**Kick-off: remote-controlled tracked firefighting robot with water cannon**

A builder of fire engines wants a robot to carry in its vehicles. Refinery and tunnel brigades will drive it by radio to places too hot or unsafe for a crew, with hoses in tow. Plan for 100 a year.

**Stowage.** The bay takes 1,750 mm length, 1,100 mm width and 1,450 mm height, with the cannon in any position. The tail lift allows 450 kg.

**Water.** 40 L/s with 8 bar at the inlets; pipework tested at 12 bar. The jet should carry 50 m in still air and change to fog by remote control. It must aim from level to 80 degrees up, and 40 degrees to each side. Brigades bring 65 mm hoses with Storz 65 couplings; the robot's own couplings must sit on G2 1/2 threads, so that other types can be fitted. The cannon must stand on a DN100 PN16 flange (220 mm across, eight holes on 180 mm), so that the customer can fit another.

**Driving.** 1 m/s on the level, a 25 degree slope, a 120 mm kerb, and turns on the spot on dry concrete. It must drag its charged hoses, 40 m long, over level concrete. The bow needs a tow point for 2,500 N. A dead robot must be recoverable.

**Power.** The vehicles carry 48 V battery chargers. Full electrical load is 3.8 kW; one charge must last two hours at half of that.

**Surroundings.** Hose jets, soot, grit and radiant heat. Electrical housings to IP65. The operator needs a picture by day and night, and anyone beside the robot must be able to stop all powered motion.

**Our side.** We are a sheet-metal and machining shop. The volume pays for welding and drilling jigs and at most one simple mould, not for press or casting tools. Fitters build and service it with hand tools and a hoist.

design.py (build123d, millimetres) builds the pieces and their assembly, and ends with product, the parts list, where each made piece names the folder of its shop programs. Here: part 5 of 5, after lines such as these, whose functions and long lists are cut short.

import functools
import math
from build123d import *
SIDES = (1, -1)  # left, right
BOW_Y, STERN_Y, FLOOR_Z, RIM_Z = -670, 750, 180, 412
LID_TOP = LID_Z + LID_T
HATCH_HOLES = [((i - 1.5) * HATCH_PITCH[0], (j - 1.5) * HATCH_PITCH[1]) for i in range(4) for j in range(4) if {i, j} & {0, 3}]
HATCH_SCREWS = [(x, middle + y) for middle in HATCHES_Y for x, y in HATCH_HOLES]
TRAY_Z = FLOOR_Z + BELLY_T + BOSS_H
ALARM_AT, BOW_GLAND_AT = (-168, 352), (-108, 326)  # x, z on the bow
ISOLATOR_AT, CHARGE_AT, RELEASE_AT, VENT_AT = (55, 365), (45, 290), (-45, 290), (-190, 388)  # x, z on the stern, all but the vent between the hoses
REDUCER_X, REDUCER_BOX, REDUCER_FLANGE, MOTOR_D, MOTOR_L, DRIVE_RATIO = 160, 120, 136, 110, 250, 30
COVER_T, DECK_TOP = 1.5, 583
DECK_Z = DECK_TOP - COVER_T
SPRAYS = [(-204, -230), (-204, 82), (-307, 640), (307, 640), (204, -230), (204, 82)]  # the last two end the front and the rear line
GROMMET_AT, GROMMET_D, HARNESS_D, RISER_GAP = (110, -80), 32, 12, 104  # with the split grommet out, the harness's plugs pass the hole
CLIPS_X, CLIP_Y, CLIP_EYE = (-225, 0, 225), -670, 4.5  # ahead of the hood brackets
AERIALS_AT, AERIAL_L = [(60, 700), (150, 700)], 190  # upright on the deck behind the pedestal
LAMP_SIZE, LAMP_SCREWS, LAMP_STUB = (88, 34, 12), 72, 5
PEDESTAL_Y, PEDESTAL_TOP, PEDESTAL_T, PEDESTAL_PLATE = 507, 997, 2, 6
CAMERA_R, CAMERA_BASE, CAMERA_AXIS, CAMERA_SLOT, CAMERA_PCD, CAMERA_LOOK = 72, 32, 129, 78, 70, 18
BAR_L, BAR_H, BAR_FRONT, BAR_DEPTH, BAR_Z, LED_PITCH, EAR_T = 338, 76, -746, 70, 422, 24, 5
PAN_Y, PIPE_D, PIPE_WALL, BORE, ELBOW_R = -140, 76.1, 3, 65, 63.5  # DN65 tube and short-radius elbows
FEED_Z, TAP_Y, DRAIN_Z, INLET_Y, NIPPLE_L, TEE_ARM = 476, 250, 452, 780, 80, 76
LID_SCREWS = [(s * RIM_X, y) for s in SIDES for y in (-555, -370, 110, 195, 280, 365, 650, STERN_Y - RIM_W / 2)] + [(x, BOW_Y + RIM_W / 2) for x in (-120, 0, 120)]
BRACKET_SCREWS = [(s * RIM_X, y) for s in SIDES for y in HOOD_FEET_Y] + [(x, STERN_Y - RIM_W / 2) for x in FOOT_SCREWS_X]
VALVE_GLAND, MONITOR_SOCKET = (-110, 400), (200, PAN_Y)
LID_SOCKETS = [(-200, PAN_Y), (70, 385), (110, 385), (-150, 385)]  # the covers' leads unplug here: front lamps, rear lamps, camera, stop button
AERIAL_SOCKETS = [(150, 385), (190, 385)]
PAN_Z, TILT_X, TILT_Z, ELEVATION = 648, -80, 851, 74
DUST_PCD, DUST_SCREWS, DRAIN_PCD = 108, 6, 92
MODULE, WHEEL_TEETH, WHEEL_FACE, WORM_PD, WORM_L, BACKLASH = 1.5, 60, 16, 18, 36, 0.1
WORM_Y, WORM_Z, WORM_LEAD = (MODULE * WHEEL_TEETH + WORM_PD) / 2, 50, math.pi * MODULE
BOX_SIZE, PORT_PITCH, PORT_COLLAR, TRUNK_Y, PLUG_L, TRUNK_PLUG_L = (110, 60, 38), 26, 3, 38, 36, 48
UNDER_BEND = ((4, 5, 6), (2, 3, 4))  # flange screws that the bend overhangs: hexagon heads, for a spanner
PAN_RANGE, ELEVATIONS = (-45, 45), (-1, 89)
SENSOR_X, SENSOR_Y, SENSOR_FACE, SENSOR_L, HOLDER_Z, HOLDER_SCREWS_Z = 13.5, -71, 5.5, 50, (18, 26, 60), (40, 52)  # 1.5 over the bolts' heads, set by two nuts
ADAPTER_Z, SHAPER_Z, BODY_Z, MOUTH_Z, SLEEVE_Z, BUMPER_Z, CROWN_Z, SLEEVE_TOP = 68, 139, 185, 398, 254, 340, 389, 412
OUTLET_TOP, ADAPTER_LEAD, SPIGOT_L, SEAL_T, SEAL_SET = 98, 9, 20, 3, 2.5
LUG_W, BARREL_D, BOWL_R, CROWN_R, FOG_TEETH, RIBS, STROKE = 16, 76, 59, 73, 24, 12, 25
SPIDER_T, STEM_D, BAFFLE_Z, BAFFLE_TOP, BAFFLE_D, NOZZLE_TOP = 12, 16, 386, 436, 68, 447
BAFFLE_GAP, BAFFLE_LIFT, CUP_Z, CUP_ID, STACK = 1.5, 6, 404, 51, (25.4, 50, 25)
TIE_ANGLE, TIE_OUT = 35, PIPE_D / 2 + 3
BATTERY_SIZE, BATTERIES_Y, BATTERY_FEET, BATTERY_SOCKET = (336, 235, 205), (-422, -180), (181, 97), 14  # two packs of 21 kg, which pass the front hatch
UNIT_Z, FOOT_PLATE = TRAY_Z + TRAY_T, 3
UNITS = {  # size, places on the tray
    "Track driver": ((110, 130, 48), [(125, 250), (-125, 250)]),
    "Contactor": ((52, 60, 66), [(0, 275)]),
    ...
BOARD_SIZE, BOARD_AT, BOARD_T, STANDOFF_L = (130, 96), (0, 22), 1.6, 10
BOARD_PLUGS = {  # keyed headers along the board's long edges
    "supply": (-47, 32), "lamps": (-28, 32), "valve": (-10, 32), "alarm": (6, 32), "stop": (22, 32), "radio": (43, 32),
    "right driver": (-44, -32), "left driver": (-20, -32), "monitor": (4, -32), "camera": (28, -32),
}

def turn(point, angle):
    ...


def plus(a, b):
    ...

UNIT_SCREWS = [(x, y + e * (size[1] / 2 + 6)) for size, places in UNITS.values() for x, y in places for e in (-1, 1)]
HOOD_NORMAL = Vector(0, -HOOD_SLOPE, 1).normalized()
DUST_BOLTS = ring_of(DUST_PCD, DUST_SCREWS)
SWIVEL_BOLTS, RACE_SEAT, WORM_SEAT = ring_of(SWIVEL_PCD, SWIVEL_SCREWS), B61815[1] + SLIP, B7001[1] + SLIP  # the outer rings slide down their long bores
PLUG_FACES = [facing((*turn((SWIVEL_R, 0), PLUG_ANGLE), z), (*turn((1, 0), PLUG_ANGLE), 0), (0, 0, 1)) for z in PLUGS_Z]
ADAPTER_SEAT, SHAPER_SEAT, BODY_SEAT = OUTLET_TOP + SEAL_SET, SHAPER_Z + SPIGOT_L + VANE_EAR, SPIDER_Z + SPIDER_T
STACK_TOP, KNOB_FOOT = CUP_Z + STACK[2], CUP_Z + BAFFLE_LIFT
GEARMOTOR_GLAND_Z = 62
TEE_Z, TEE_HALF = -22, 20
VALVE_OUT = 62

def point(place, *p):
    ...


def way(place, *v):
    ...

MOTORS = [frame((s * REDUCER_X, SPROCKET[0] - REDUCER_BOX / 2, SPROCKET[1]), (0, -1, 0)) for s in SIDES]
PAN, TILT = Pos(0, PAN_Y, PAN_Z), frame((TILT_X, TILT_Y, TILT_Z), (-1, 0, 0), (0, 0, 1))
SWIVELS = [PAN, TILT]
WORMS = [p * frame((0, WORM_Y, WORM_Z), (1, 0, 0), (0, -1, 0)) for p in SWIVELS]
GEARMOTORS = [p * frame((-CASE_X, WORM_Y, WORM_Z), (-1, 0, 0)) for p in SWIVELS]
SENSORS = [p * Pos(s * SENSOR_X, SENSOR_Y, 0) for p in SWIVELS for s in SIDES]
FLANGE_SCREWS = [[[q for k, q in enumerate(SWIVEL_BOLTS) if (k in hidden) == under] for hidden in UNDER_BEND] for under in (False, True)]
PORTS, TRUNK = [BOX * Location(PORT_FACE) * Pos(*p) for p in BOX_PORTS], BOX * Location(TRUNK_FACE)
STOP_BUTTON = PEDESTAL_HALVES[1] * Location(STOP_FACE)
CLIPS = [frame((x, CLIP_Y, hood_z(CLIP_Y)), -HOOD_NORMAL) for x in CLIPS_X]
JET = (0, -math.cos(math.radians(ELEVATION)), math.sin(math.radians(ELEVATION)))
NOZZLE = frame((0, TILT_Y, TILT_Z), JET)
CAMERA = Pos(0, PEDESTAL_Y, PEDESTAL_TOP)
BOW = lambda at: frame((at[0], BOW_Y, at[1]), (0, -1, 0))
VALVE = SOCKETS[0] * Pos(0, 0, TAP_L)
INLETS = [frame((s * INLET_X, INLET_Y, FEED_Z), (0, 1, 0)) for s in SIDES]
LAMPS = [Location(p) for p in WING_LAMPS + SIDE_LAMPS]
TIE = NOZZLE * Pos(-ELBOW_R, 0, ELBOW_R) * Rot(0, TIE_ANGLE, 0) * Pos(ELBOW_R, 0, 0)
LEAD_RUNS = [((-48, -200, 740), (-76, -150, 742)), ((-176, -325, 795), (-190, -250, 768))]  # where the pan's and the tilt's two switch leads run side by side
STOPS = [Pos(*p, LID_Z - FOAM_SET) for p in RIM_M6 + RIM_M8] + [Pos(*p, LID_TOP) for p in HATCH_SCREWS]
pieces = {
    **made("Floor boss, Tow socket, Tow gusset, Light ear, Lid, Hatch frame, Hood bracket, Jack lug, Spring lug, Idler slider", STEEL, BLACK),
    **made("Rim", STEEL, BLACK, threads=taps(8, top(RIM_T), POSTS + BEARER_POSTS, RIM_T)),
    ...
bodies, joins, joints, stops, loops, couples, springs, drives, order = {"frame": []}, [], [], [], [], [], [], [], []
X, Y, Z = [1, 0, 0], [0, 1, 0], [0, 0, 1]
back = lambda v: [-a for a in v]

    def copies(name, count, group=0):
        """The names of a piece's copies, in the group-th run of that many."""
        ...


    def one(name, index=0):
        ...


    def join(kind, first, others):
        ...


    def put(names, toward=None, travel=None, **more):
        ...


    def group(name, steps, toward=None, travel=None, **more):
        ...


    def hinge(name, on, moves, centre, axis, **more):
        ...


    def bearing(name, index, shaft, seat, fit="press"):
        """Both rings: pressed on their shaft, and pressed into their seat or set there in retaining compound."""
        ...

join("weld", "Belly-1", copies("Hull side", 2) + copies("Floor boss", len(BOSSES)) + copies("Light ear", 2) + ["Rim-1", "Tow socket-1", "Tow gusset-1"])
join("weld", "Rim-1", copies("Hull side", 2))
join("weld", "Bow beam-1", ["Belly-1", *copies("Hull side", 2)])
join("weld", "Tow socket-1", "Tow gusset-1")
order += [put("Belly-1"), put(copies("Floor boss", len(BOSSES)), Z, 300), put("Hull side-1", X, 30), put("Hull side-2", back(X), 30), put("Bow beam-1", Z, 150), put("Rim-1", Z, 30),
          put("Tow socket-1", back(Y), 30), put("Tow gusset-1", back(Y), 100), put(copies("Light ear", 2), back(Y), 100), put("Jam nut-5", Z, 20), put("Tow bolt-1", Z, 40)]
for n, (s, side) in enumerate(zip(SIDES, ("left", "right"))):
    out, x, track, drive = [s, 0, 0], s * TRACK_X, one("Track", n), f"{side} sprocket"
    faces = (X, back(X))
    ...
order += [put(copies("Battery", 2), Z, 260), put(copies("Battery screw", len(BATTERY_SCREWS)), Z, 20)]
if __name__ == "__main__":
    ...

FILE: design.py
    order += group("tray", [put("Tray-1"), put([c for name, (_, places) in UNITS.items() for c in copies(name, len(places))] + copies("Standoff", 4), Z, 20),
                            put(copies("Unit screw", len(UNIT_SCREWS)), Z, 15), put("Controller board-1", Z, 20), put(copies("Board screw", 4), Z, 10)], Z, 260)
    order += [put(copies("Tray screw", 4), Z, 20), put(["Isolator-1", "Charge socket-1", "Brake release socket-1", "Vent-1"], Y, 50),
              put(copies("Panel nut", 3), back(Y), 45), put("Stud nut-4", path=[[0, -12, 0], [0, -40, 5], [0, 0, 80]]), put(["Alarm-1", "Alarm face-1"], back(Y), 20), put("Gland-2", back(Y), 20),
              put(["Stud nut-3", "Gland nut-6"], path=[[0, 60, 0], [0, 0, 150]]), put("Lid gasket-1", Z, 20)]
    gasket_stops, hatch_screws = copies("Gasket stop", len(STOPS)), lambda n: put(copies("Hatch screw", len(HATCH_HOLES), n), Z, 20)
    join("weld", "Lid-1", copies("Hatch frame", 2))
    order += [put(gasket_stops[:-len(HATCH_SCREWS)], Z, 10)]
    order += group("lid", [put("Lid-1"), put(copies("Hatch frame", 2), back(Z), 10), put(["Gland-1", "Monitor socket-1"] + copies("Lid socket", len(LID_SOCKETS)) + copies("Aerial socket", 2), Z, 20),
                           put(copies("Gland nut", 5) + copies("Stud nut", 2, 2) + ["Monitor socket nut-1"], back(Z), 12)], Z, 30)
    order += [put(copies("Lid screw", len(LID_SCREWS)), Z, 20), put(copies("Hatch gasket", 2), Z, 10), put(gasket_stops[-len(HATCH_SCREWS):], Z, 10), put("Hatch-2", Z, 10), hatch_screws(1)]
    for n in range(2):
        join("press", one("Hood bracket", n), copies("Clinch nut", 2, n))
        order += group(f"hood bracket {n + 1}", [put(one("Hood bracket", n)), put(copies("Clinch nut", 2, n), back(list(HOOD_NORMAL)), 10)], Z, 30)
    join("glue", "Light bar-1", "Light lens-1")
    order += [put(["Light bar-1", "Light reflector-1", "Light lens-1"], back(Y), 90), put("Light screw-1", X, 20), put("Light screw-2", back(X), 20)]

    # Feed pipe and stand, TIG-welded: first the stub onto the bare stand tube, then plate and flange, both from inside through the tube's open top
    join("weld", "Stand tube-1", ["Feed stub-1", "Pipe socket-2", "Support plate-1", "Stand flange-1"])
    join("weld", "Feed pipe-1", ["Feed stub-1", "Pipe socket-1", "Inlet tee-1"])
    for n in range(2):
        join("weld", one("Inlet elbow", n), ["Inlet tee-1", one("Inlet nipple", n)])
        join("weld", "Pipe foot-1", one("Inlet nipple", n))
    order += group("feed", [put("Stand tube-1"), put("Feed stub-1", Y, 40), put("Pipe socket-2", back(Y), 20), put("Support plate-1", back(Z), 20), put("Stand flange-1", Z, 20),
                            put("Feed pipe-1", Y, 20), put("Pipe socket-1", back(X), 20), put("Inlet tee-1", Y, 20), put("Inlet elbow-1", X, 20), put("Inlet elbow-2", back(X), 20), put(copies("Inlet nipple", 2), Y, 20),
                            put("Pipe foot-1", Y, 80), put("Spray valve-1", back(X), 20), put("Drain valve-1", back(Y), 20)], Z, 180)
    order += [put(copies("Support screw", 6) + copies("Bracket screw", len(BRACKET_SCREWS)), Z, 25)]
    order += [put("Hatch-1", path=[[0, 0, 8.5], [-520, 0, 0]]), hatch_screws(0)]  # with one post out it slides from under the pipe; the monitor stays on
    order += [put(copies("Cover post", 4) + copies("Bearer post", 4), Z, 20)]

    # Monitor: two like swivels, joined by a TIG-welded loop
    join("weld", "Riser cone-1", ["Base flange-1", "Swivel spigot-1"])
    join("weld", "Elbow-1", ["Swivel flange-1", "Loop pipe-1"])
    join("weld", "Return bend-1", ["Loop pipe-1", "Swivel flange-2"])
    join("weld", "Elbow-2", ["Swivel spigot-2", "Outlet nipple-1"])
    cases, cores, worms, builds, flange_screws = [], [], [], [], []
    for n, (place, name) in enumerate(zip(SWIVELS, ("Pan", "Tilt"))):
        spigot, housing, worm, up, side = one("Swivel spigot", n), one("Swivel housing", n), one("Worm", n), way(place, *Z), way(place, *X)
        races = [bearing("Swivel bearing", 2 * n + k, spigot, housing, "glue") for k in range(2)]
        worm_rings = [bearing("Worm bearing", 2 * n + k, worm, housing, "glue") for k in range(2)]
        join("weld", spigot, one("Limit ring", n))
        join("press", housing, [one("Case seal", n), one("Worm seal", n)])
        join("snap", spigot, one("Circlip", n))
        cores.append([spigot, races[0][0], races[1][0], *copies("Limit bolt", 4, n), *copies("Limit nut", 4, n), *copies("Dust ring screw", DUST_SCREWS, n),
                      *copies("Swivel seal", 2, n), *(one(p, n) for p in ("Limit ring", "Dust ring", "Wheel key", "Worm wheel", "Circlip"))])
        flange_screws.append([c for p, places in zip(("Swivel screw", "Swivel bolt"), FLANGE_SCREWS) for c in zip(copies(p, len(places[n]), n), places[n])])
        cases.append([housing, f"{name} motor-1", *[r[1] for r in races + worm_rings], *(one(p, n) for p in ("Case seal", "Worm seal", "Swivel flange", "Pilot seal", "Sensor holder", "Stop spacer", "Stop screw")),
                      *[c for c, _ in flange_screws[n]], *copies("Gearmotor screw", 4, n), *copies("Sensor nut", 4, n),
                      *(c for p in ("Grease plug", "Holder screw", "Proximity switch") for c in copies(p, 2, n))])
        worms.append([worm, f"{name} motor output-1", one("Hand knob", n), one("Knob screw", n), *[r[0] for r in worm_rings]])
        builds.append([
            put(one("Dust ring", n), up, 110), *[put(c, path=[way(place, 0, 0, -12.5), way(place, 0.6 * p[0], 0.6 * p[1], 0)]) for c, p in zip(copies("Dust ring screw", DUST_SCREWS, n), DUST_BOLTS)],
            put(copies("Limit bolt", 4, n), up, 15), put(copies("Limit nut", 4, n), back(up), 11),
            *group(f"{name} housing", [put(housing), put(one("Case seal", n), back(up), 10), put(races[0], up, 90), put(worm_rings[0], back(side), 110),
                                       put(one("Stop spacer", n), back(up), 10), put(one("Stop screw", n), back(up), 25),
                                       put(copies("Grease plug", 2, n), way(place * Location(PLUG_FACES[0]), *Z), 10), put(one("Sensor holder", n), way(place, 0, -1, 0), 10),
                                       put(copies("Holder screw", 2, n), way(place, 0, -1, 0), 10), put(copies("Proximity switch", 2, n), up, 25),
                                       put(copies("Sensor nut", 4, n)[::2], back(up), 15), put(copies("Sensor nut", 4, n)[1::2], up, 35)], up, 110),
            put(one("Wheel key", n), path=[way(place, 3, 0, 0), way(place, 0, 0, 75)]), put(one("Worm wheel", n), up, 85), put(races[1], up, 40), put(one("Circlip", n), up, 30),
            *[put(c, up, 25) for c in copies("Swivel seal", 2, n)],
            put(worm, back(side), 140, lead=WORM_LEAD, at=point(WORMS[n], 0, 0, 0)), put(worm_rings[1], back(side), 40), put([f"{name} motor-1", f"{name} motor output-1"], back(side), 25),
            put(copies("Gearmotor screw", 4, n), back(side), 35), put(one("Worm seal", n), side, 35), put(one("Hand knob", n), side, 25), put(one("Knob screw", n), way(WORMS[n], *X), 10)])
    jet, box_plugs = list(JET), ["Harness plug-1", *copies("Lead plug", len(PORTS))]
    barrel = ["Elbow-2", "Outlet nipple-1", "Outlet seal-1", "Nozzle adapter-1", *copies("Nozzle seal", 2), "Stream shaper-1", "Nozzle body-1", "Spider-1", "Baffle stem-1", "Stem nut-1", "Stem seal-1",
              *copies("Lower vane", 2), *copies("Upper vane", 2), *copies("Guide ring", 2), "Baffle spring-1", "Cable tie-1", "Baffle knob-1", "Sleeve seal-1", "Actuator shelf-1", *copies("Shelf screw", 2), "Actuator case-1", *copies("Actuator screw", 2)]
    hinge("pan", "frame", cases[0] + cases[1] + ["Elbow-1", "Loop pipe-1", "Return bend-1", "Junction box-1", *box_plugs, *copies("Box screw", 2), *copies("Lead tie", 2)], point(PAN, 0, 0, 0), Z, range=list(PAN_RANGE))  # moving limit and stop bolts widens it, but a level jet abeam all but tips the robot
    hinge("tilt", "pan", cores[1] + barrel, point(TILT, 0, 0, 0), back(X), range=[e - ELEVATION for e in ELEVATIONS])
    for n, (name, ratio, rated, speed) in enumerate((("pan", -WHEEL_TEETH, 70, 24), ("tilt", WHEEL_TEETH, 120, 10))):
        hinge(f"{name} worm", "pan", worms[n], point(WORMS[n], 0, 0, 0), way(WORMS[n], *Z))
        couples.append({"follows": f"{name} worm", "drive": name, "ratio": ratio, "between": [one("Worm", n), one("Worm wheel", n)]})
        drives.append({"joint": name, "by": [f"{name.title()} motor-1", f"{name.title()} motor output-1"], "rated": rated, "peak": 1.4 * rated, "speed": speed})
    bodies["sleeve"] = ["Pattern sleeve-1", "Bumper-1", "Sleeve link-1", *copies("Link screw", 2), "Rod screw-1", "Actuator rod-1"]
    joints.append({"name": "sleeve", "type": "slide", "on": "tilt", "moves": "sleeve", "at": point(NOZZLE, 0, 0, SLEEVE_Z), "axis": jet, "range": [0, STROKE]})
    drives.append({"joint": "sleeve", "by": ["Actuator case-1", "Actuator rod-1"], "rated": 500, "peak": 600, "speed": 8})
    bodies["baffle"] = ["Baffle-1"]
    joints.append({"name": "baffle", "type": "slide", "on": "tilt", "moves": "baffle", "at": point(NOZZLE, 0, 0, CUP_Z), "axis": jet, "range": [0, BAFFLE_LIFT], "holds_by": "load"})
    stops += [{"joint": "baffle", "at": 0, "between": ["Baffle-1", "Baffle stem-1"]}, {"joint": "baffle", "at": BAFFLE_LIFT, "between": ["Baffle-1", "Baffle knob-1"]}]
    springs.append({"copy": "Baffle spring-1", "from": ["baffle", point(NOZZLE, 0, 0, CUP_Z)], "to": ["tilt", point(NOZZLE, 0, 0, STACK_TOP)]})
    for vane_copy in copies("Lower vane", 2):
        join("weld", vane_copy, copies("Upper vane", 2))
    join("snap", "Nozzle body-1", copies("Guide ring", 2))
    join("glue", "Pattern sleeve-1", "Bumper-1")
    join("tie", "Cable tie-1", "Elbow-2")
    order += [put("Flange gasket-1", Z, 20)]
    order += group("riser", [put("Swivel spigot-1"), put("Limit ring-1", back(Z), 20), put("Riser cone-1", back(Z), 20), put("Base flange-1", back(Z), 20)], Z, 60)
    order += [put(copies("Flange bolt", 8), Z, 250), *builds[0], put("Junction box-1", Y, 10), put(copies("Box screw", 2), Y, 12)]

    def close_swivel(n):
        """The screws under the bend come in sideways through its crook."""
        crook = SWIVEL_BOLTS[UNDER_BEND[n][1]]
        sideways = lambda p: [way(SWIVELS[n], *turn(crook, 90 if crook[0] * p[1] >= crook[1] * p[0] else -90), 0)] * (p in FLANGE_SCREWS[1][n])
        return [put(c, path=[way(SWIVELS[n], 0, 0, 15.5), way(SWIVELS[n], 0.25 * p[0], 0.25 * p[1], 0), *sideways(p)]) for c, p in flange_screws[n]]

    order += group("loop", [put("Swivel flange-1"), put("Elbow-1", Z, 20), put("Loop pipe-1", back(X), 20), put("Return bend-1", back(X), 20), put("Swivel flange-2", X, 20),
                            put("Pilot seal-1", back(Z), 15), put("Pilot seal-2", X, 15)], Z, 40)
    order += close_swivel(0)
    order += group("tilt swivel", [put("Swivel spigot-2"), put("Limit ring-2", X, 20), put("Elbow-2", X, 20), put("Outlet nipple-1", jet, 20), *builds[1]], path=[[26, 0, 0], [0, -200, 0]])
    order += [*close_swivel(1), put("Outlet seal-1", jet, 10), put("Nozzle adapter-1", jet, 40), put("Nozzle seal-1", jet, 25)]
    order += group("vanes", [put(copies("Lower vane", 2)), put(copies("Upper vane", 2), jet, 80)], jet, 55)
    order += [put("Stream shaper-1", jet, 55), put("Nozzle seal-2", jet, 25)]
    order += group("stem", [put("Baffle stem-1"), put("Spider-1", back(jet), 30), put("Stem nut-1", back(jet), 20), put("Stem seal-1", jet, 55)], jet, 30)
    order += [put("Nozzle body-1", jet, 270), put("Guide ring-1", jet, 170), put("Sleeve seal-1", jet, 100), put("Guide ring-2", jet, 90)]
    order += group("sleeve", [put("Pattern sleeve-1"), put("Bumper-1", back(jet), 140), put("Sleeve link-1", X, 20), put(copies("Link screw", 2), X, 30)], jet, 200)
    order += [put("Baffle-1", jet, 65), put("Baffle spring-1", jet, 45), put("Baffle knob-1", jet, 40), put("Actuator shelf-1", X, 20), put(copies("Shelf screw", 2), X, 15), put(["Actuator case-1", "Actuator rod-1"], X, 40),
              put(copies("Actuator screw", 2), back(jet), 15), put("Rod screw-1", X, 30), put(box_plugs[1:], Z, 15), put(["Cable tie-1", *copies("Lead tie", 2)], in_place="tied")]

    # Cover: the panels are TIG-welded and ground flush; the two sections slide together round the riser. No lead or tube crosses their seam.
    # The front section's lead and tube are plugged in from behind once it is on; the rear one's have 300 of slack, and are plugged in while it hangs over its place.
    # The monitor's harness has a plug at each end and comes and goes with the rear section; its upper plug goes into the box once that is down.
    join("weld", "Hood-1", ["Front deck-1", "Nose-1"])
    join("weld", "Nose-1", "Front deck-1")
    join("weld", "Rear deck-1", "Tail-1")
    join("glue", "Tail-1", "Warning sign-1")
    join("weld", "Pedestal half-1", ["Rear pedestal half-1", "Pedestal foot-1", "Pedestal cap-1"])
    join("weld", "Rear pedestal half-1", ["Pedestal foot-1", "Pedestal cap-1"])
    join("glue", "Hood-1", copies("Lead clip", len(CLIPS)))
    lamp_steps = lambda ks: [step for k in ks for step in (put(one("Marker lamp", k), way(LAMPS[k], *Z), 10), put(copies("Lamp screw", 2, k), way(LAMPS[k], *Z), 15))]
    fittings = copies("Spray tee", 4) + copies("Spray elbow", 2)
    spray_steps = lambda ks: [put([one("Spray head", k) for k in ks], Z, 15), put([fittings[k] for k in ks], back(Z), 15)]
    head = ["Camera head-1", "Camera lens-1", *copies("Camera window", 3)]
    join("glue", head[0], head[1:])
    order += group("front cover", [put("Front deck-1"), put("Hood-1", Z, 30), put("Nose-1", back(Y), 30), *lamp_steps((0, 1)), *spray_steps((0, 4)),
                                   put(copies("Lead clip", len(CLIPS)), back(list(HOOD_NORMAL)), 15)], path=[[0, -2, 1], [0, -700, 0]])
    order += group("rear cover", [put("Rear deck-1"), put("Tail-1", Y, 30), put("Warning sign-1", Y, 10), *lamp_steps((2, 3)), *spray_steps((1, 2, 3, 5)), put("Grommet-1", Z, 10),
                                  put(copies("Aerial", 2), Z, 15), put(copies("Stud nut", 2), back(Z), 15),
                                  *group("pedestal", [put("Pedestal foot-1"), put("Pedestal half-1", Z, 20), put("Rear pedestal half-1", Z, 430), put("Pedestal cap-1", Z, 20),
                                                      put(["Camera base-1", "Camera yoke-1", *head], Z, 20), put(copies("Camera screw", 4), back(Z), 440),
                                                      put("Stop button-1", way(STOP_BUTTON, *Z), 50), put("Panel nut-4", path=[way(STOP_BUTTON, 0, 0, -75), [0, 0, -340]])], Z, 20),
                                  put(copies("Deck bearer", 2), back(Z), 20), put(copies("Pedestal screw", 4), back(Z), 15)], path=[[0, 10, 36], [0, 130, 0], [0, 0, 300]])
    order += [put(box_plugs[0], X, 15), put(copies("Cover screw", 4), list(HOOD_NORMAL), 15), put(copies("Cover screw", 12)[4:], Z, 15), put(copies("Inlet seal", 2), Y, 10), put(copies("Hose coupling", 2), Y, 30)]
    hinge("camera pan", "frame", ["Camera yoke-1"], point(CAMERA, 0, 0, CAMERA_BASE), Z)
    hinge("camera tilt", "camera pan", head, point(CAMERA, 0, 0, CAMERA_AXIS), back(X), range=[-90 - CAMERA_LOOK, 90 - CAMERA_LOOK])
    drives += [{"joint": "camera pan", "by": ["Camera base-1", "Camera yoke-1"], "rated": 0.8, "peak": 1, "speed": 60},
               {"joint": "camera tilt", "by": ["Camera yoke-1", "Camera head-1"], "rated": 0.5, "peak": 0.7, "speed": 40}]

    # ------------------------------------------------------------ cables and tubes

    cables, RUBBER, GREY, ORANGE, BLUE = [], "black rubber", "#b9b4b4 plastic", "orange plastic", "blue plastic"

    def lead(d, finish, *corners, sweep=10):
        """A cable round these corners; a body's name among them carries those that follow."""
        body, path = "frame", []
        for c in corners:
            body, path = (c, path) if isinstance(c, str) else (body, path + [(body, Vector(*c))])
        ways = [(b - a).normalized() for (_, a), (_, b) in zip(path, path[1:])]
        room = [(b - a).length * (0.9 if k in (0, len(ways) - 1) else 0.49) for k, ((_, a), (_, b)) in enumerate(zip(path, path[1:]))]
        through = [(*path[0], ways[0])]
        for k, (body, p) in enumerate(path[1:-1]):
            cut = min(sweep * d, room[k], room[k + 1])
            through += [(body, p - ways[k] * cut, ways[k]), (body, p + ways[k + 1] * cut, ways[k + 1])]
        through.append((*path[-1], ways[-1]))
        through = [t for t, after in zip(through, [*through[1:], None]) if not after or (after[1] - t[1]).length > d or t is through[0]]
        cables.append({"d": d, "finish": finish, "through": [[b, [round(v, 2) for v in p], [round(v, 3) for v in w]] for b, p, w in through]})

    def socket(name, end, x=0, index=0):
        (_, length, height), places = UNITS[name]
        return (places[index][0] + x, places[index][1] + end * (length / 2 - 14), UNIT_Z + height)

    def plug(name):
        return (*plus(BOARD_AT, BOARD_PLUGS[name]), UNIT_Z + STANDOFF_L + BOARD_T)

    def rise(p, z):
        return [p, (p[0], p[1], z)]

    def arch(d, finish, a, b, z):
        lead(d, finish, *rise(a, z), *rise(b, z)[::-1])

    def stern(at, stem, x=0):
        return [(at[0] + x, STERN_Y - stem - 90, at[1]), (at[0] + x, STERN_Y - stem, at[1])]

    def below(at, z):
        """Up to a socket in the lid."""
        return [(*at, z), (*at, LID_TOP - 11)]

    def slack(at):
        """From a socket in the lid, a bight that lets the rear cover be lifted off."""
        return [(*at, LID_TOP + 36), (*at, 490), (at[0], 190, 490), (at[0], 190, 542)]

    # 48 V, 82 A (130 A peak): two packs in parallel > 100 A fuse > isolator > contactor > two track drivers (60 A peak each) > minus bar > packs, in single cores of 25 and 16 mm2.
    #   Each driver has its motor's three phases (6 mm2), encoder input and 24 V brake output. The charge socket reaches the packs through a 30 A fuse.
    #   24 V from outside on the release socket opens both brakes, so that a dead robot can be towed by its stern eyes.
    # 24 V, 14.5 A (18.5 A peak): isolator > 15 A fuse > converter > controller board (contactor coil; lamps, valve and alarm each behind a fuse of its own: 4 A),
    #   and converter > monitor relay > monitor driver (pan 5 A, tilt 3.6 A, nozzle 1.5 A, four proximity switches; 14 A at peak).
    #   The driver limits pan to 7 A and the lower-geared tilt to 5 A, their peak torques, which the worm wheels bear, and the nozzle to 2 A.
    #   Driver > lid socket > harness (4 x 1.5 mm2 for pan and tilt, 8 x 0.5 for nozzle and switches) > box > an M12 plug for each.
    # 12 V, 3 A: isolator > 5 A fuse > converter > data radio, and converter > camera relay > video radio > camera.
    # The stop button on the pedestal cuts all seven drives by wire, through its lid socket, as does pulling that plug: one contact lies in the contactor's coil circuit (the tracks, whose brakes then close),
    #   the other in that of the monitor relay (pan, tilt and nozzle, which lock themselves) and the camera relay, whose coils are in parallel.
    # Save for the single cores and the isolator's return to the branch fuses, each cable holds both poles.
    battery_x, battery_z = BATTERY_SIZE[0] / 2 + BATTERY_SOCKET, TRAY_Z + BATTERY_SIZE[2] - 42
    for n, y in enumerate(BATTERIES_Y):
        for s, finish in zip(SIDES, (ORANGE, RUBBER)):
            fuse, x, z = socket("Fuse block", -1, 15 + 10 * s + (5 - 10 * n) / 2), 232 - 12 * n, battery_z + 8 * s
            lead(9, finish, (battery_x, y + 20 * s, z), (x, y + 20 * s, z), (x, 60, z), (*fuse[:2], z), fuse)
    lead(11, ORANGE, *rise(socket("Fuse block", 1, 11), 385), (45, 480, 385), *stern(ISOLATOR_AT, 40, -5))
    lead(11, ORANGE, *rise(socket("Contactor", 1, 8), 345), (70, 480, 345), *stern(ISOLATOR_AT, 40, 5))
    lead(6, ORANGE, *rise(socket("Fuse block", 1, -1), 370), (20, 480, 366), *stern(ISOLATOR_AT, 40))
    lead(10, ORANGE, *rise(socket("Fuse block", 1, -12), 356), (-20, 330, 356), (20, 480, 300), *stern(CHARGE_AT, 24))
    for n, s in enumerate(SIDES):
        arch(9, ORANGE, socket("Contactor", -1, s * 10), socket("Track driver", -1, -s * 5, n), 320)
        arch(9, RUBBER, socket("Fuse block", 1, s * 26), socket("Track driver", -1, s * 20, n), 345)
        for d, finish, x in ((13, ORANGE, 10), (7, RUBBER, -14)):  # phases; brake and encoder
            end = point(MOTORS[n], s * x, 60, 165)
            lead(d, finish, *rise(socket("Track driver", 1, s * (x + REDUCER_X - 125), n), end[2]), end)
        arch(4, GREY, plug(("left driver", "right driver")[n]), socket("Track driver", -1, -s * 38, n), 296)
        lead(5, RUBBER, point(MOTORS[n], -s * 14, 60, 130), point(MOTORS[n], -s * 14, 60, 70), (s * 40, 560, 330), *stern(RELEASE_AT, 24, 3 * s))
        lead(4, RUBBER, *rise(socket(("Data radio", "Video radio")[n], 1, s * 12), 400 - 6 * n), (AERIAL_SOCKETS[1 - n][0], 300, 400 - 6 * n), *below(AERIAL_SOCKETS[1 - n], 390))
        lead(4, RUBBER, *slack(AERIAL_SOCKETS[n]), (AERIAL_SOCKETS[n][0], 600, 538), (*AERIALS_AT[n], 538), (*AERIALS_AT[n], DECK_TOP - 12))
    arch(6, RUBBER, socket("Fuse block", -1, -24), socket("Converter 24 V", 1), 306)
    arch(5, RUBBER, socket("Fuse block", -1, -10), socket("Converter 12 V", 1), 275)
    arch(6, RUBBER, socket("Converter 24 V", -1, 15), plug("supply"), 282)
    arch(6, RUBBER, socket("Converter 24 V", -1, -5), socket("Monitor relay", -1, -6), 330)
    arch(6, RUBBER, socket("Monitor relay", -1, 6), socket("Monitor driver", -1, -22), 290)
    lead(5, RUBBER, *rise(socket("Monitor relay", 1), 362), (60, 225, 362), (-110, 345, 362), *below(plus(LID_SOCKETS[3], (5, 0)), 380))
    arch(4, RUBBER, socket("Converter 12 V", -1, -10), socket("Camera relay", 1), 268)
    arch(4, RUBBER, socket("Camera relay", 1, -8), socket("Video radio", 1, 10), 266)
    arch(4, RUBBER, socket("Monitor relay", 1, -9), socket("Camera relay", 1, 8), 286)
    arch(4, RUBBER, socket("Converter 12 V", -1, 10), socket("Data radio", 1, -10), 312)
    arch(4, GREY, plug("monitor"), socket("Monitor driver", -1, -8), 275)
    arch(4, GREY, plug("radio"), socket("Data radio", -1), 262)
    arch(4, GREY, plug("camera"), socket("Video radio", -1, 10), 252)
    lead(5, RUBBER, *rise(plug("stop"), 352), (-155, 200, 352), (-158, 280, 382), *below(plus(LID_SOCKETS[3], (-5, 0)), 382))
    lead(5, RUBBER, *rise(socket("Contactor", 1, -10), 345), (-80, 440, 372), *below(plus(LID_SOCKETS[3], (0, 5)), 380))
    lead(6, RUBBER, *slack(LID_SOCKETS[3]), (LID_SOCKETS[3][0], 420, 532), (-20, PEDESTAL_Y - 12, 530), point(STOP_BUTTON, 10, 0, -100), point(STOP_BUTTON, 6, 0, -40))

    lead(8, RUBBER, *rise(socket("Video radio", -1, -10), 385), (-110, 150, 385), (LID_SOCKETS[2][0], 290, 385), *below(LID_SOCKETS[2], 385))
    lead(8, RUBBER, *slack(LID_SOCKETS[2]), (LID_SOCKETS[2][0], 400, 530), (0, PEDESTAL_Y, 528), point(CAMERA, 0, 0, 0))
    lead(8, RUBBER, *rise(plug("valve"), 345), (-88, 160, 378), (-95, 300, 378), (*VALVE_GLAND, 378), (*VALVE_GLAND, 570), (-94, TAP_Y, 574), point(VALVE, 0, 62, 32), sweep=3.4)
    side_x = BATTERY_SIZE[0] / 2 + 37

    lead(5, RUBBER, *rise(plug("alarm"), 300), (-side_x, -20, 300), (-side_x, -560, 300), (ALARM_AT[0], -610, ALARM_AT[1]), point(BOW(ALARM_AT), 0, 0, -12))
    lead(8, RUBBER, *rise(plug("lamps"), 322), (-side_x, -10, 322), (-side_x, -600, 322), (BOW_GLAND_AT[0], -628, BOW_GLAND_AT[1]), (BOW_GLAND_AT[0], -725, BOW_GLAND_AT[1]),
         (BOW_GLAND_AT[0], -725, BAR_Z - BAR_H / 2 + 2), sweep=3.3)
    under = lambda k, depth: point(LAMPS[k], 0, 0, -LAMP_STUB - depth)
    lead(5, RUBBER, *rise(plug("lamps"), 334), (LID_SOCKETS[0][0], -20, 334), *below(LID_SOCKETS[0], 334))
    lead(5, RUBBER, *rise(plug("lamps"), 372), (LID_SOCKETS[1][0], 250, 372), *below(LID_SOCKETS[1], 372))
    lead(5, RUBBER, (*LID_SOCKETS[0], LID_TOP + 36), (*LID_SOCKETS[0], 490), (-200, -400, 490), (-300, -430, 490), (-320, -540, 474), under(1, 35), under(1, 0), sweep=5)
    lead(4, RUBBER, under(1, 0), under(1, 24), point(CLIPS[0], -65, 0, CLIP_EYE), point(CLIPS[-1], 65, 0, CLIP_EYE), under(0, 24), under(0, 0))  # clipped under the hood, it leaves with it
    lead(5, RUBBER, *slack(LID_SOCKETS[1])[:2], (LID_SOCKETS[1][0], -5, 490), (320, -15, 500), under(2, 40), under(2, 0))
    lead(4, RUBBER, under(2, 0), under(2, 31), (300, -10, 562), (-300, -10, 562), under(3, 31), under(3, 0))

    # The monitor's harness rises through the deck to the box on the pan housing, with a loop for the whole pan; its leads loop outside
    port = lambda k, z: rise(point(PORTS[k], 0, 0, PLUG_L), z)[::-1]
    lead(HARNESS_D, RUBBER, *rise(socket("Monitor driver", -1, 20), 325), (MONITOR_SOCKET[0], -30, 325), *below(MONITOR_SOCKET, 325))
    lead(HARNESS_D, RUBBER, (*MONITOR_SOCKET, LID_TOP + TRUNK_PLUG_L), (*MONITOR_SOCKET, 524), (MONITOR_SOCKET[0], 120, 524), (GROMMET_AT[0], 120, 524), (*GROMMET_AT, 524), (*GROMMET_AT, 640),
         (120, 80, 640), (205, 80, 690), "pan", point(TRUNK, 0, 0, TRUNK_PLUG_L + 68), point(TRUNK, 0, 0, TRUNK_PLUG_L))
    lead(7, RUBBER, "pan", *rise(point(GEARMOTORS[0], 0, -47, GEARMOTOR_GLAND_Z), 781), *port(0, 781))
    lead(7, RUBBER, "pan", point(GEARMOTORS[1], 0, -47, GEARMOTOR_GLAND_Z), (-212, -209, 733), (-196, -150, 754), (-125, -25, 781), *port(1, 781))
    for k, s in enumerate(SIDES):
        end, (pan_run, tilt_run) = SENSOR_FACE + SENSOR_L, ([plus(p, (0, 0, 2 * s)) for p in run] for run in LEAD_RUNS)
        lead(4, GREY, "pan", point(SENSORS[k], 0, 0, end), point(SENSORS[k], 0, 0, end + 34 - 4 * k), *pan_run, (-68, -84, 776 - 5 * k), (-40 + 20 * k, -72, 776 - 5 * k), *port(2 + 2 * k, 776 - 5 * k))
        lead(4, GREY, "pan", point(SENSORS[2 + k], 0, 0, end), point(SENSORS[2 + k], 0, 0, end + 24 - 4 * k), *tilt_run, (-188, -160, 766 - 4 * k),
             (-122, -48, 796 - 5 * k), (-60, -32 - 2 * k, 796 - 5 * k), *port(3 + 2 * k, 796 - 5 * k))
    on_jet = lambda *p: point(NOZZLE, *p)
    lead(5, RUBBER, "tilt", on_jet(116, -32, 248), on_jet(140, -34, 248), on_jet(134, -18, 214), on_jet(90, 22, 224), on_jet(50, 26, 214), on_jet(47, 0, 165), on_jet(49, -3, 80),
         point(TIE, TIE_OUT, 0, 36), point(TIE, TIE_OUT, 0, -36), "pan", (8, -245, 772), (-10, -214, 748), (-55, -200, 752), (-88, -150, 754), (-78, -84, 763), (10, -80, 770), *port(6, 782))

    # Each outlet of the valve feeds the spray heads of one cover section through 8 mm tube
    tee = lambda k, e, run=55: [(SPRAYS[k][0], SPRAYS[k][1] + e * d, DECK_Z + TEE_Z) for d in (TEE_HALF, TEE_HALF + run)]
    outlet = lambda e: [point(VALVE, e * d, 0, VALVE_OUT) for d in (24, 75)]
    for path in (outlet(1) + [(-150, 40, 480)] + tee(0, 1, 90)[::-1], tee(0, -1, 70) + tee(4, -1, 70)[::-1],
                 outlet(-1) + [(-195, 325, 476), (-195, -5, 476)] + tee(1, -1, 67)[::-1], tee(1, 1, 200) + tee(2, -1, 200)[::-1],
                 tee(2, 1, 25) + [(-230, 735, 560), (230, 735, 560)] + tee(3, 1, 25)[::-1], tee(3, -1, 200) + tee(5, 1, 200)[::-1]):
        lead(8, BLUE, *path)

    product = {
        "name": "Tracked firefighting robot with water monitor", "yearly": 100,
        "pieces": pieces, "bodies": bodies, "joins": joins, "joints": joints, "stops": stops, "loops": loops, "couples": couples, "springs": springs, "drives": drives,
        "cables": cables, "order": order,
        "tools": [{"on": "Baffle knob-1", "at": point(NOZZLE, 0, 0, NOZZLE_TOP), "payload_kg": 1.7}],  # the water in the nozzle
        "show": [{"move": {"left sprocket": 360, "right sprocket": 360, "camera pan": 40}, "seconds": 1.5},
                 {"move": {"tilt": -55, "pan": -35, "camera pan": -35, "camera tilt": -15}, "seconds": 1.5}, {"light": True, "seconds": 0.2}, {"move": {"baffle": BAFFLE_LIFT}, "seconds": 0.2},
                 {"move": {"pan": 35, "sleeve": STROKE, "camera pan": 35}, "seconds": 1.7},
                 {"move": {"pan": 0, "tilt": 0, "sleeve": 0, "baffle": 0, "camera pan": 0, "camera tilt": 0}, "seconds": 1.5}],
        "spec": {
            "grams": 350000,
            "size": [960, 1550, 1284], "ip": 65, "mates": [["Inlet nipple-1", "G2 1/2"], ["Inlet nipple-2", "G2 1/2"], ["Base flange-1", "PCD 180"]],
            "volts": 48, "watts": 3800, "run_hours": 2,  # watts with everything at its rating; 4.3 kWh last two hours at half of that
            "flows": [*({"of": "water", "bar": 8, "in": point(p, 0, 0, 0), "out": point(NOZZLE, 0, 0, OUTLET_TOP - SPIGOT_L), "bore": BORE} for p in INLETS),  # the waterway
                      {"of": "water", "bar": 8, "in": point(NOZZLE, 0, 0, OUTLET_TOP - SPIGOT_L), "out": point(NOZZLE, BAFFLE_D / 2, 0, MOUTH_Z + BAFFLE_GAP / 2), "open": {"baffle": BAFFLE_LIFT}, "bore": 5}],  # the vanes and the ring-shaped orifice: 8 bar at most, 6.2 at full flow
            "loads": [{"on": "Nozzle body-1", "newtons": 1600, "way": back(jet), "at": point(NOZZLE, 0, 0, BODY_SEAT)},  # recoil of 40 L/s at 8 bar
                      {"on": "Tow socket-1", "newtons": 2500, "way": back(Y)}, {"in": "Feed pipe-1", "bar": 12}, {"in": "Nozzle body-1", "bar": 12}],
        },
    }
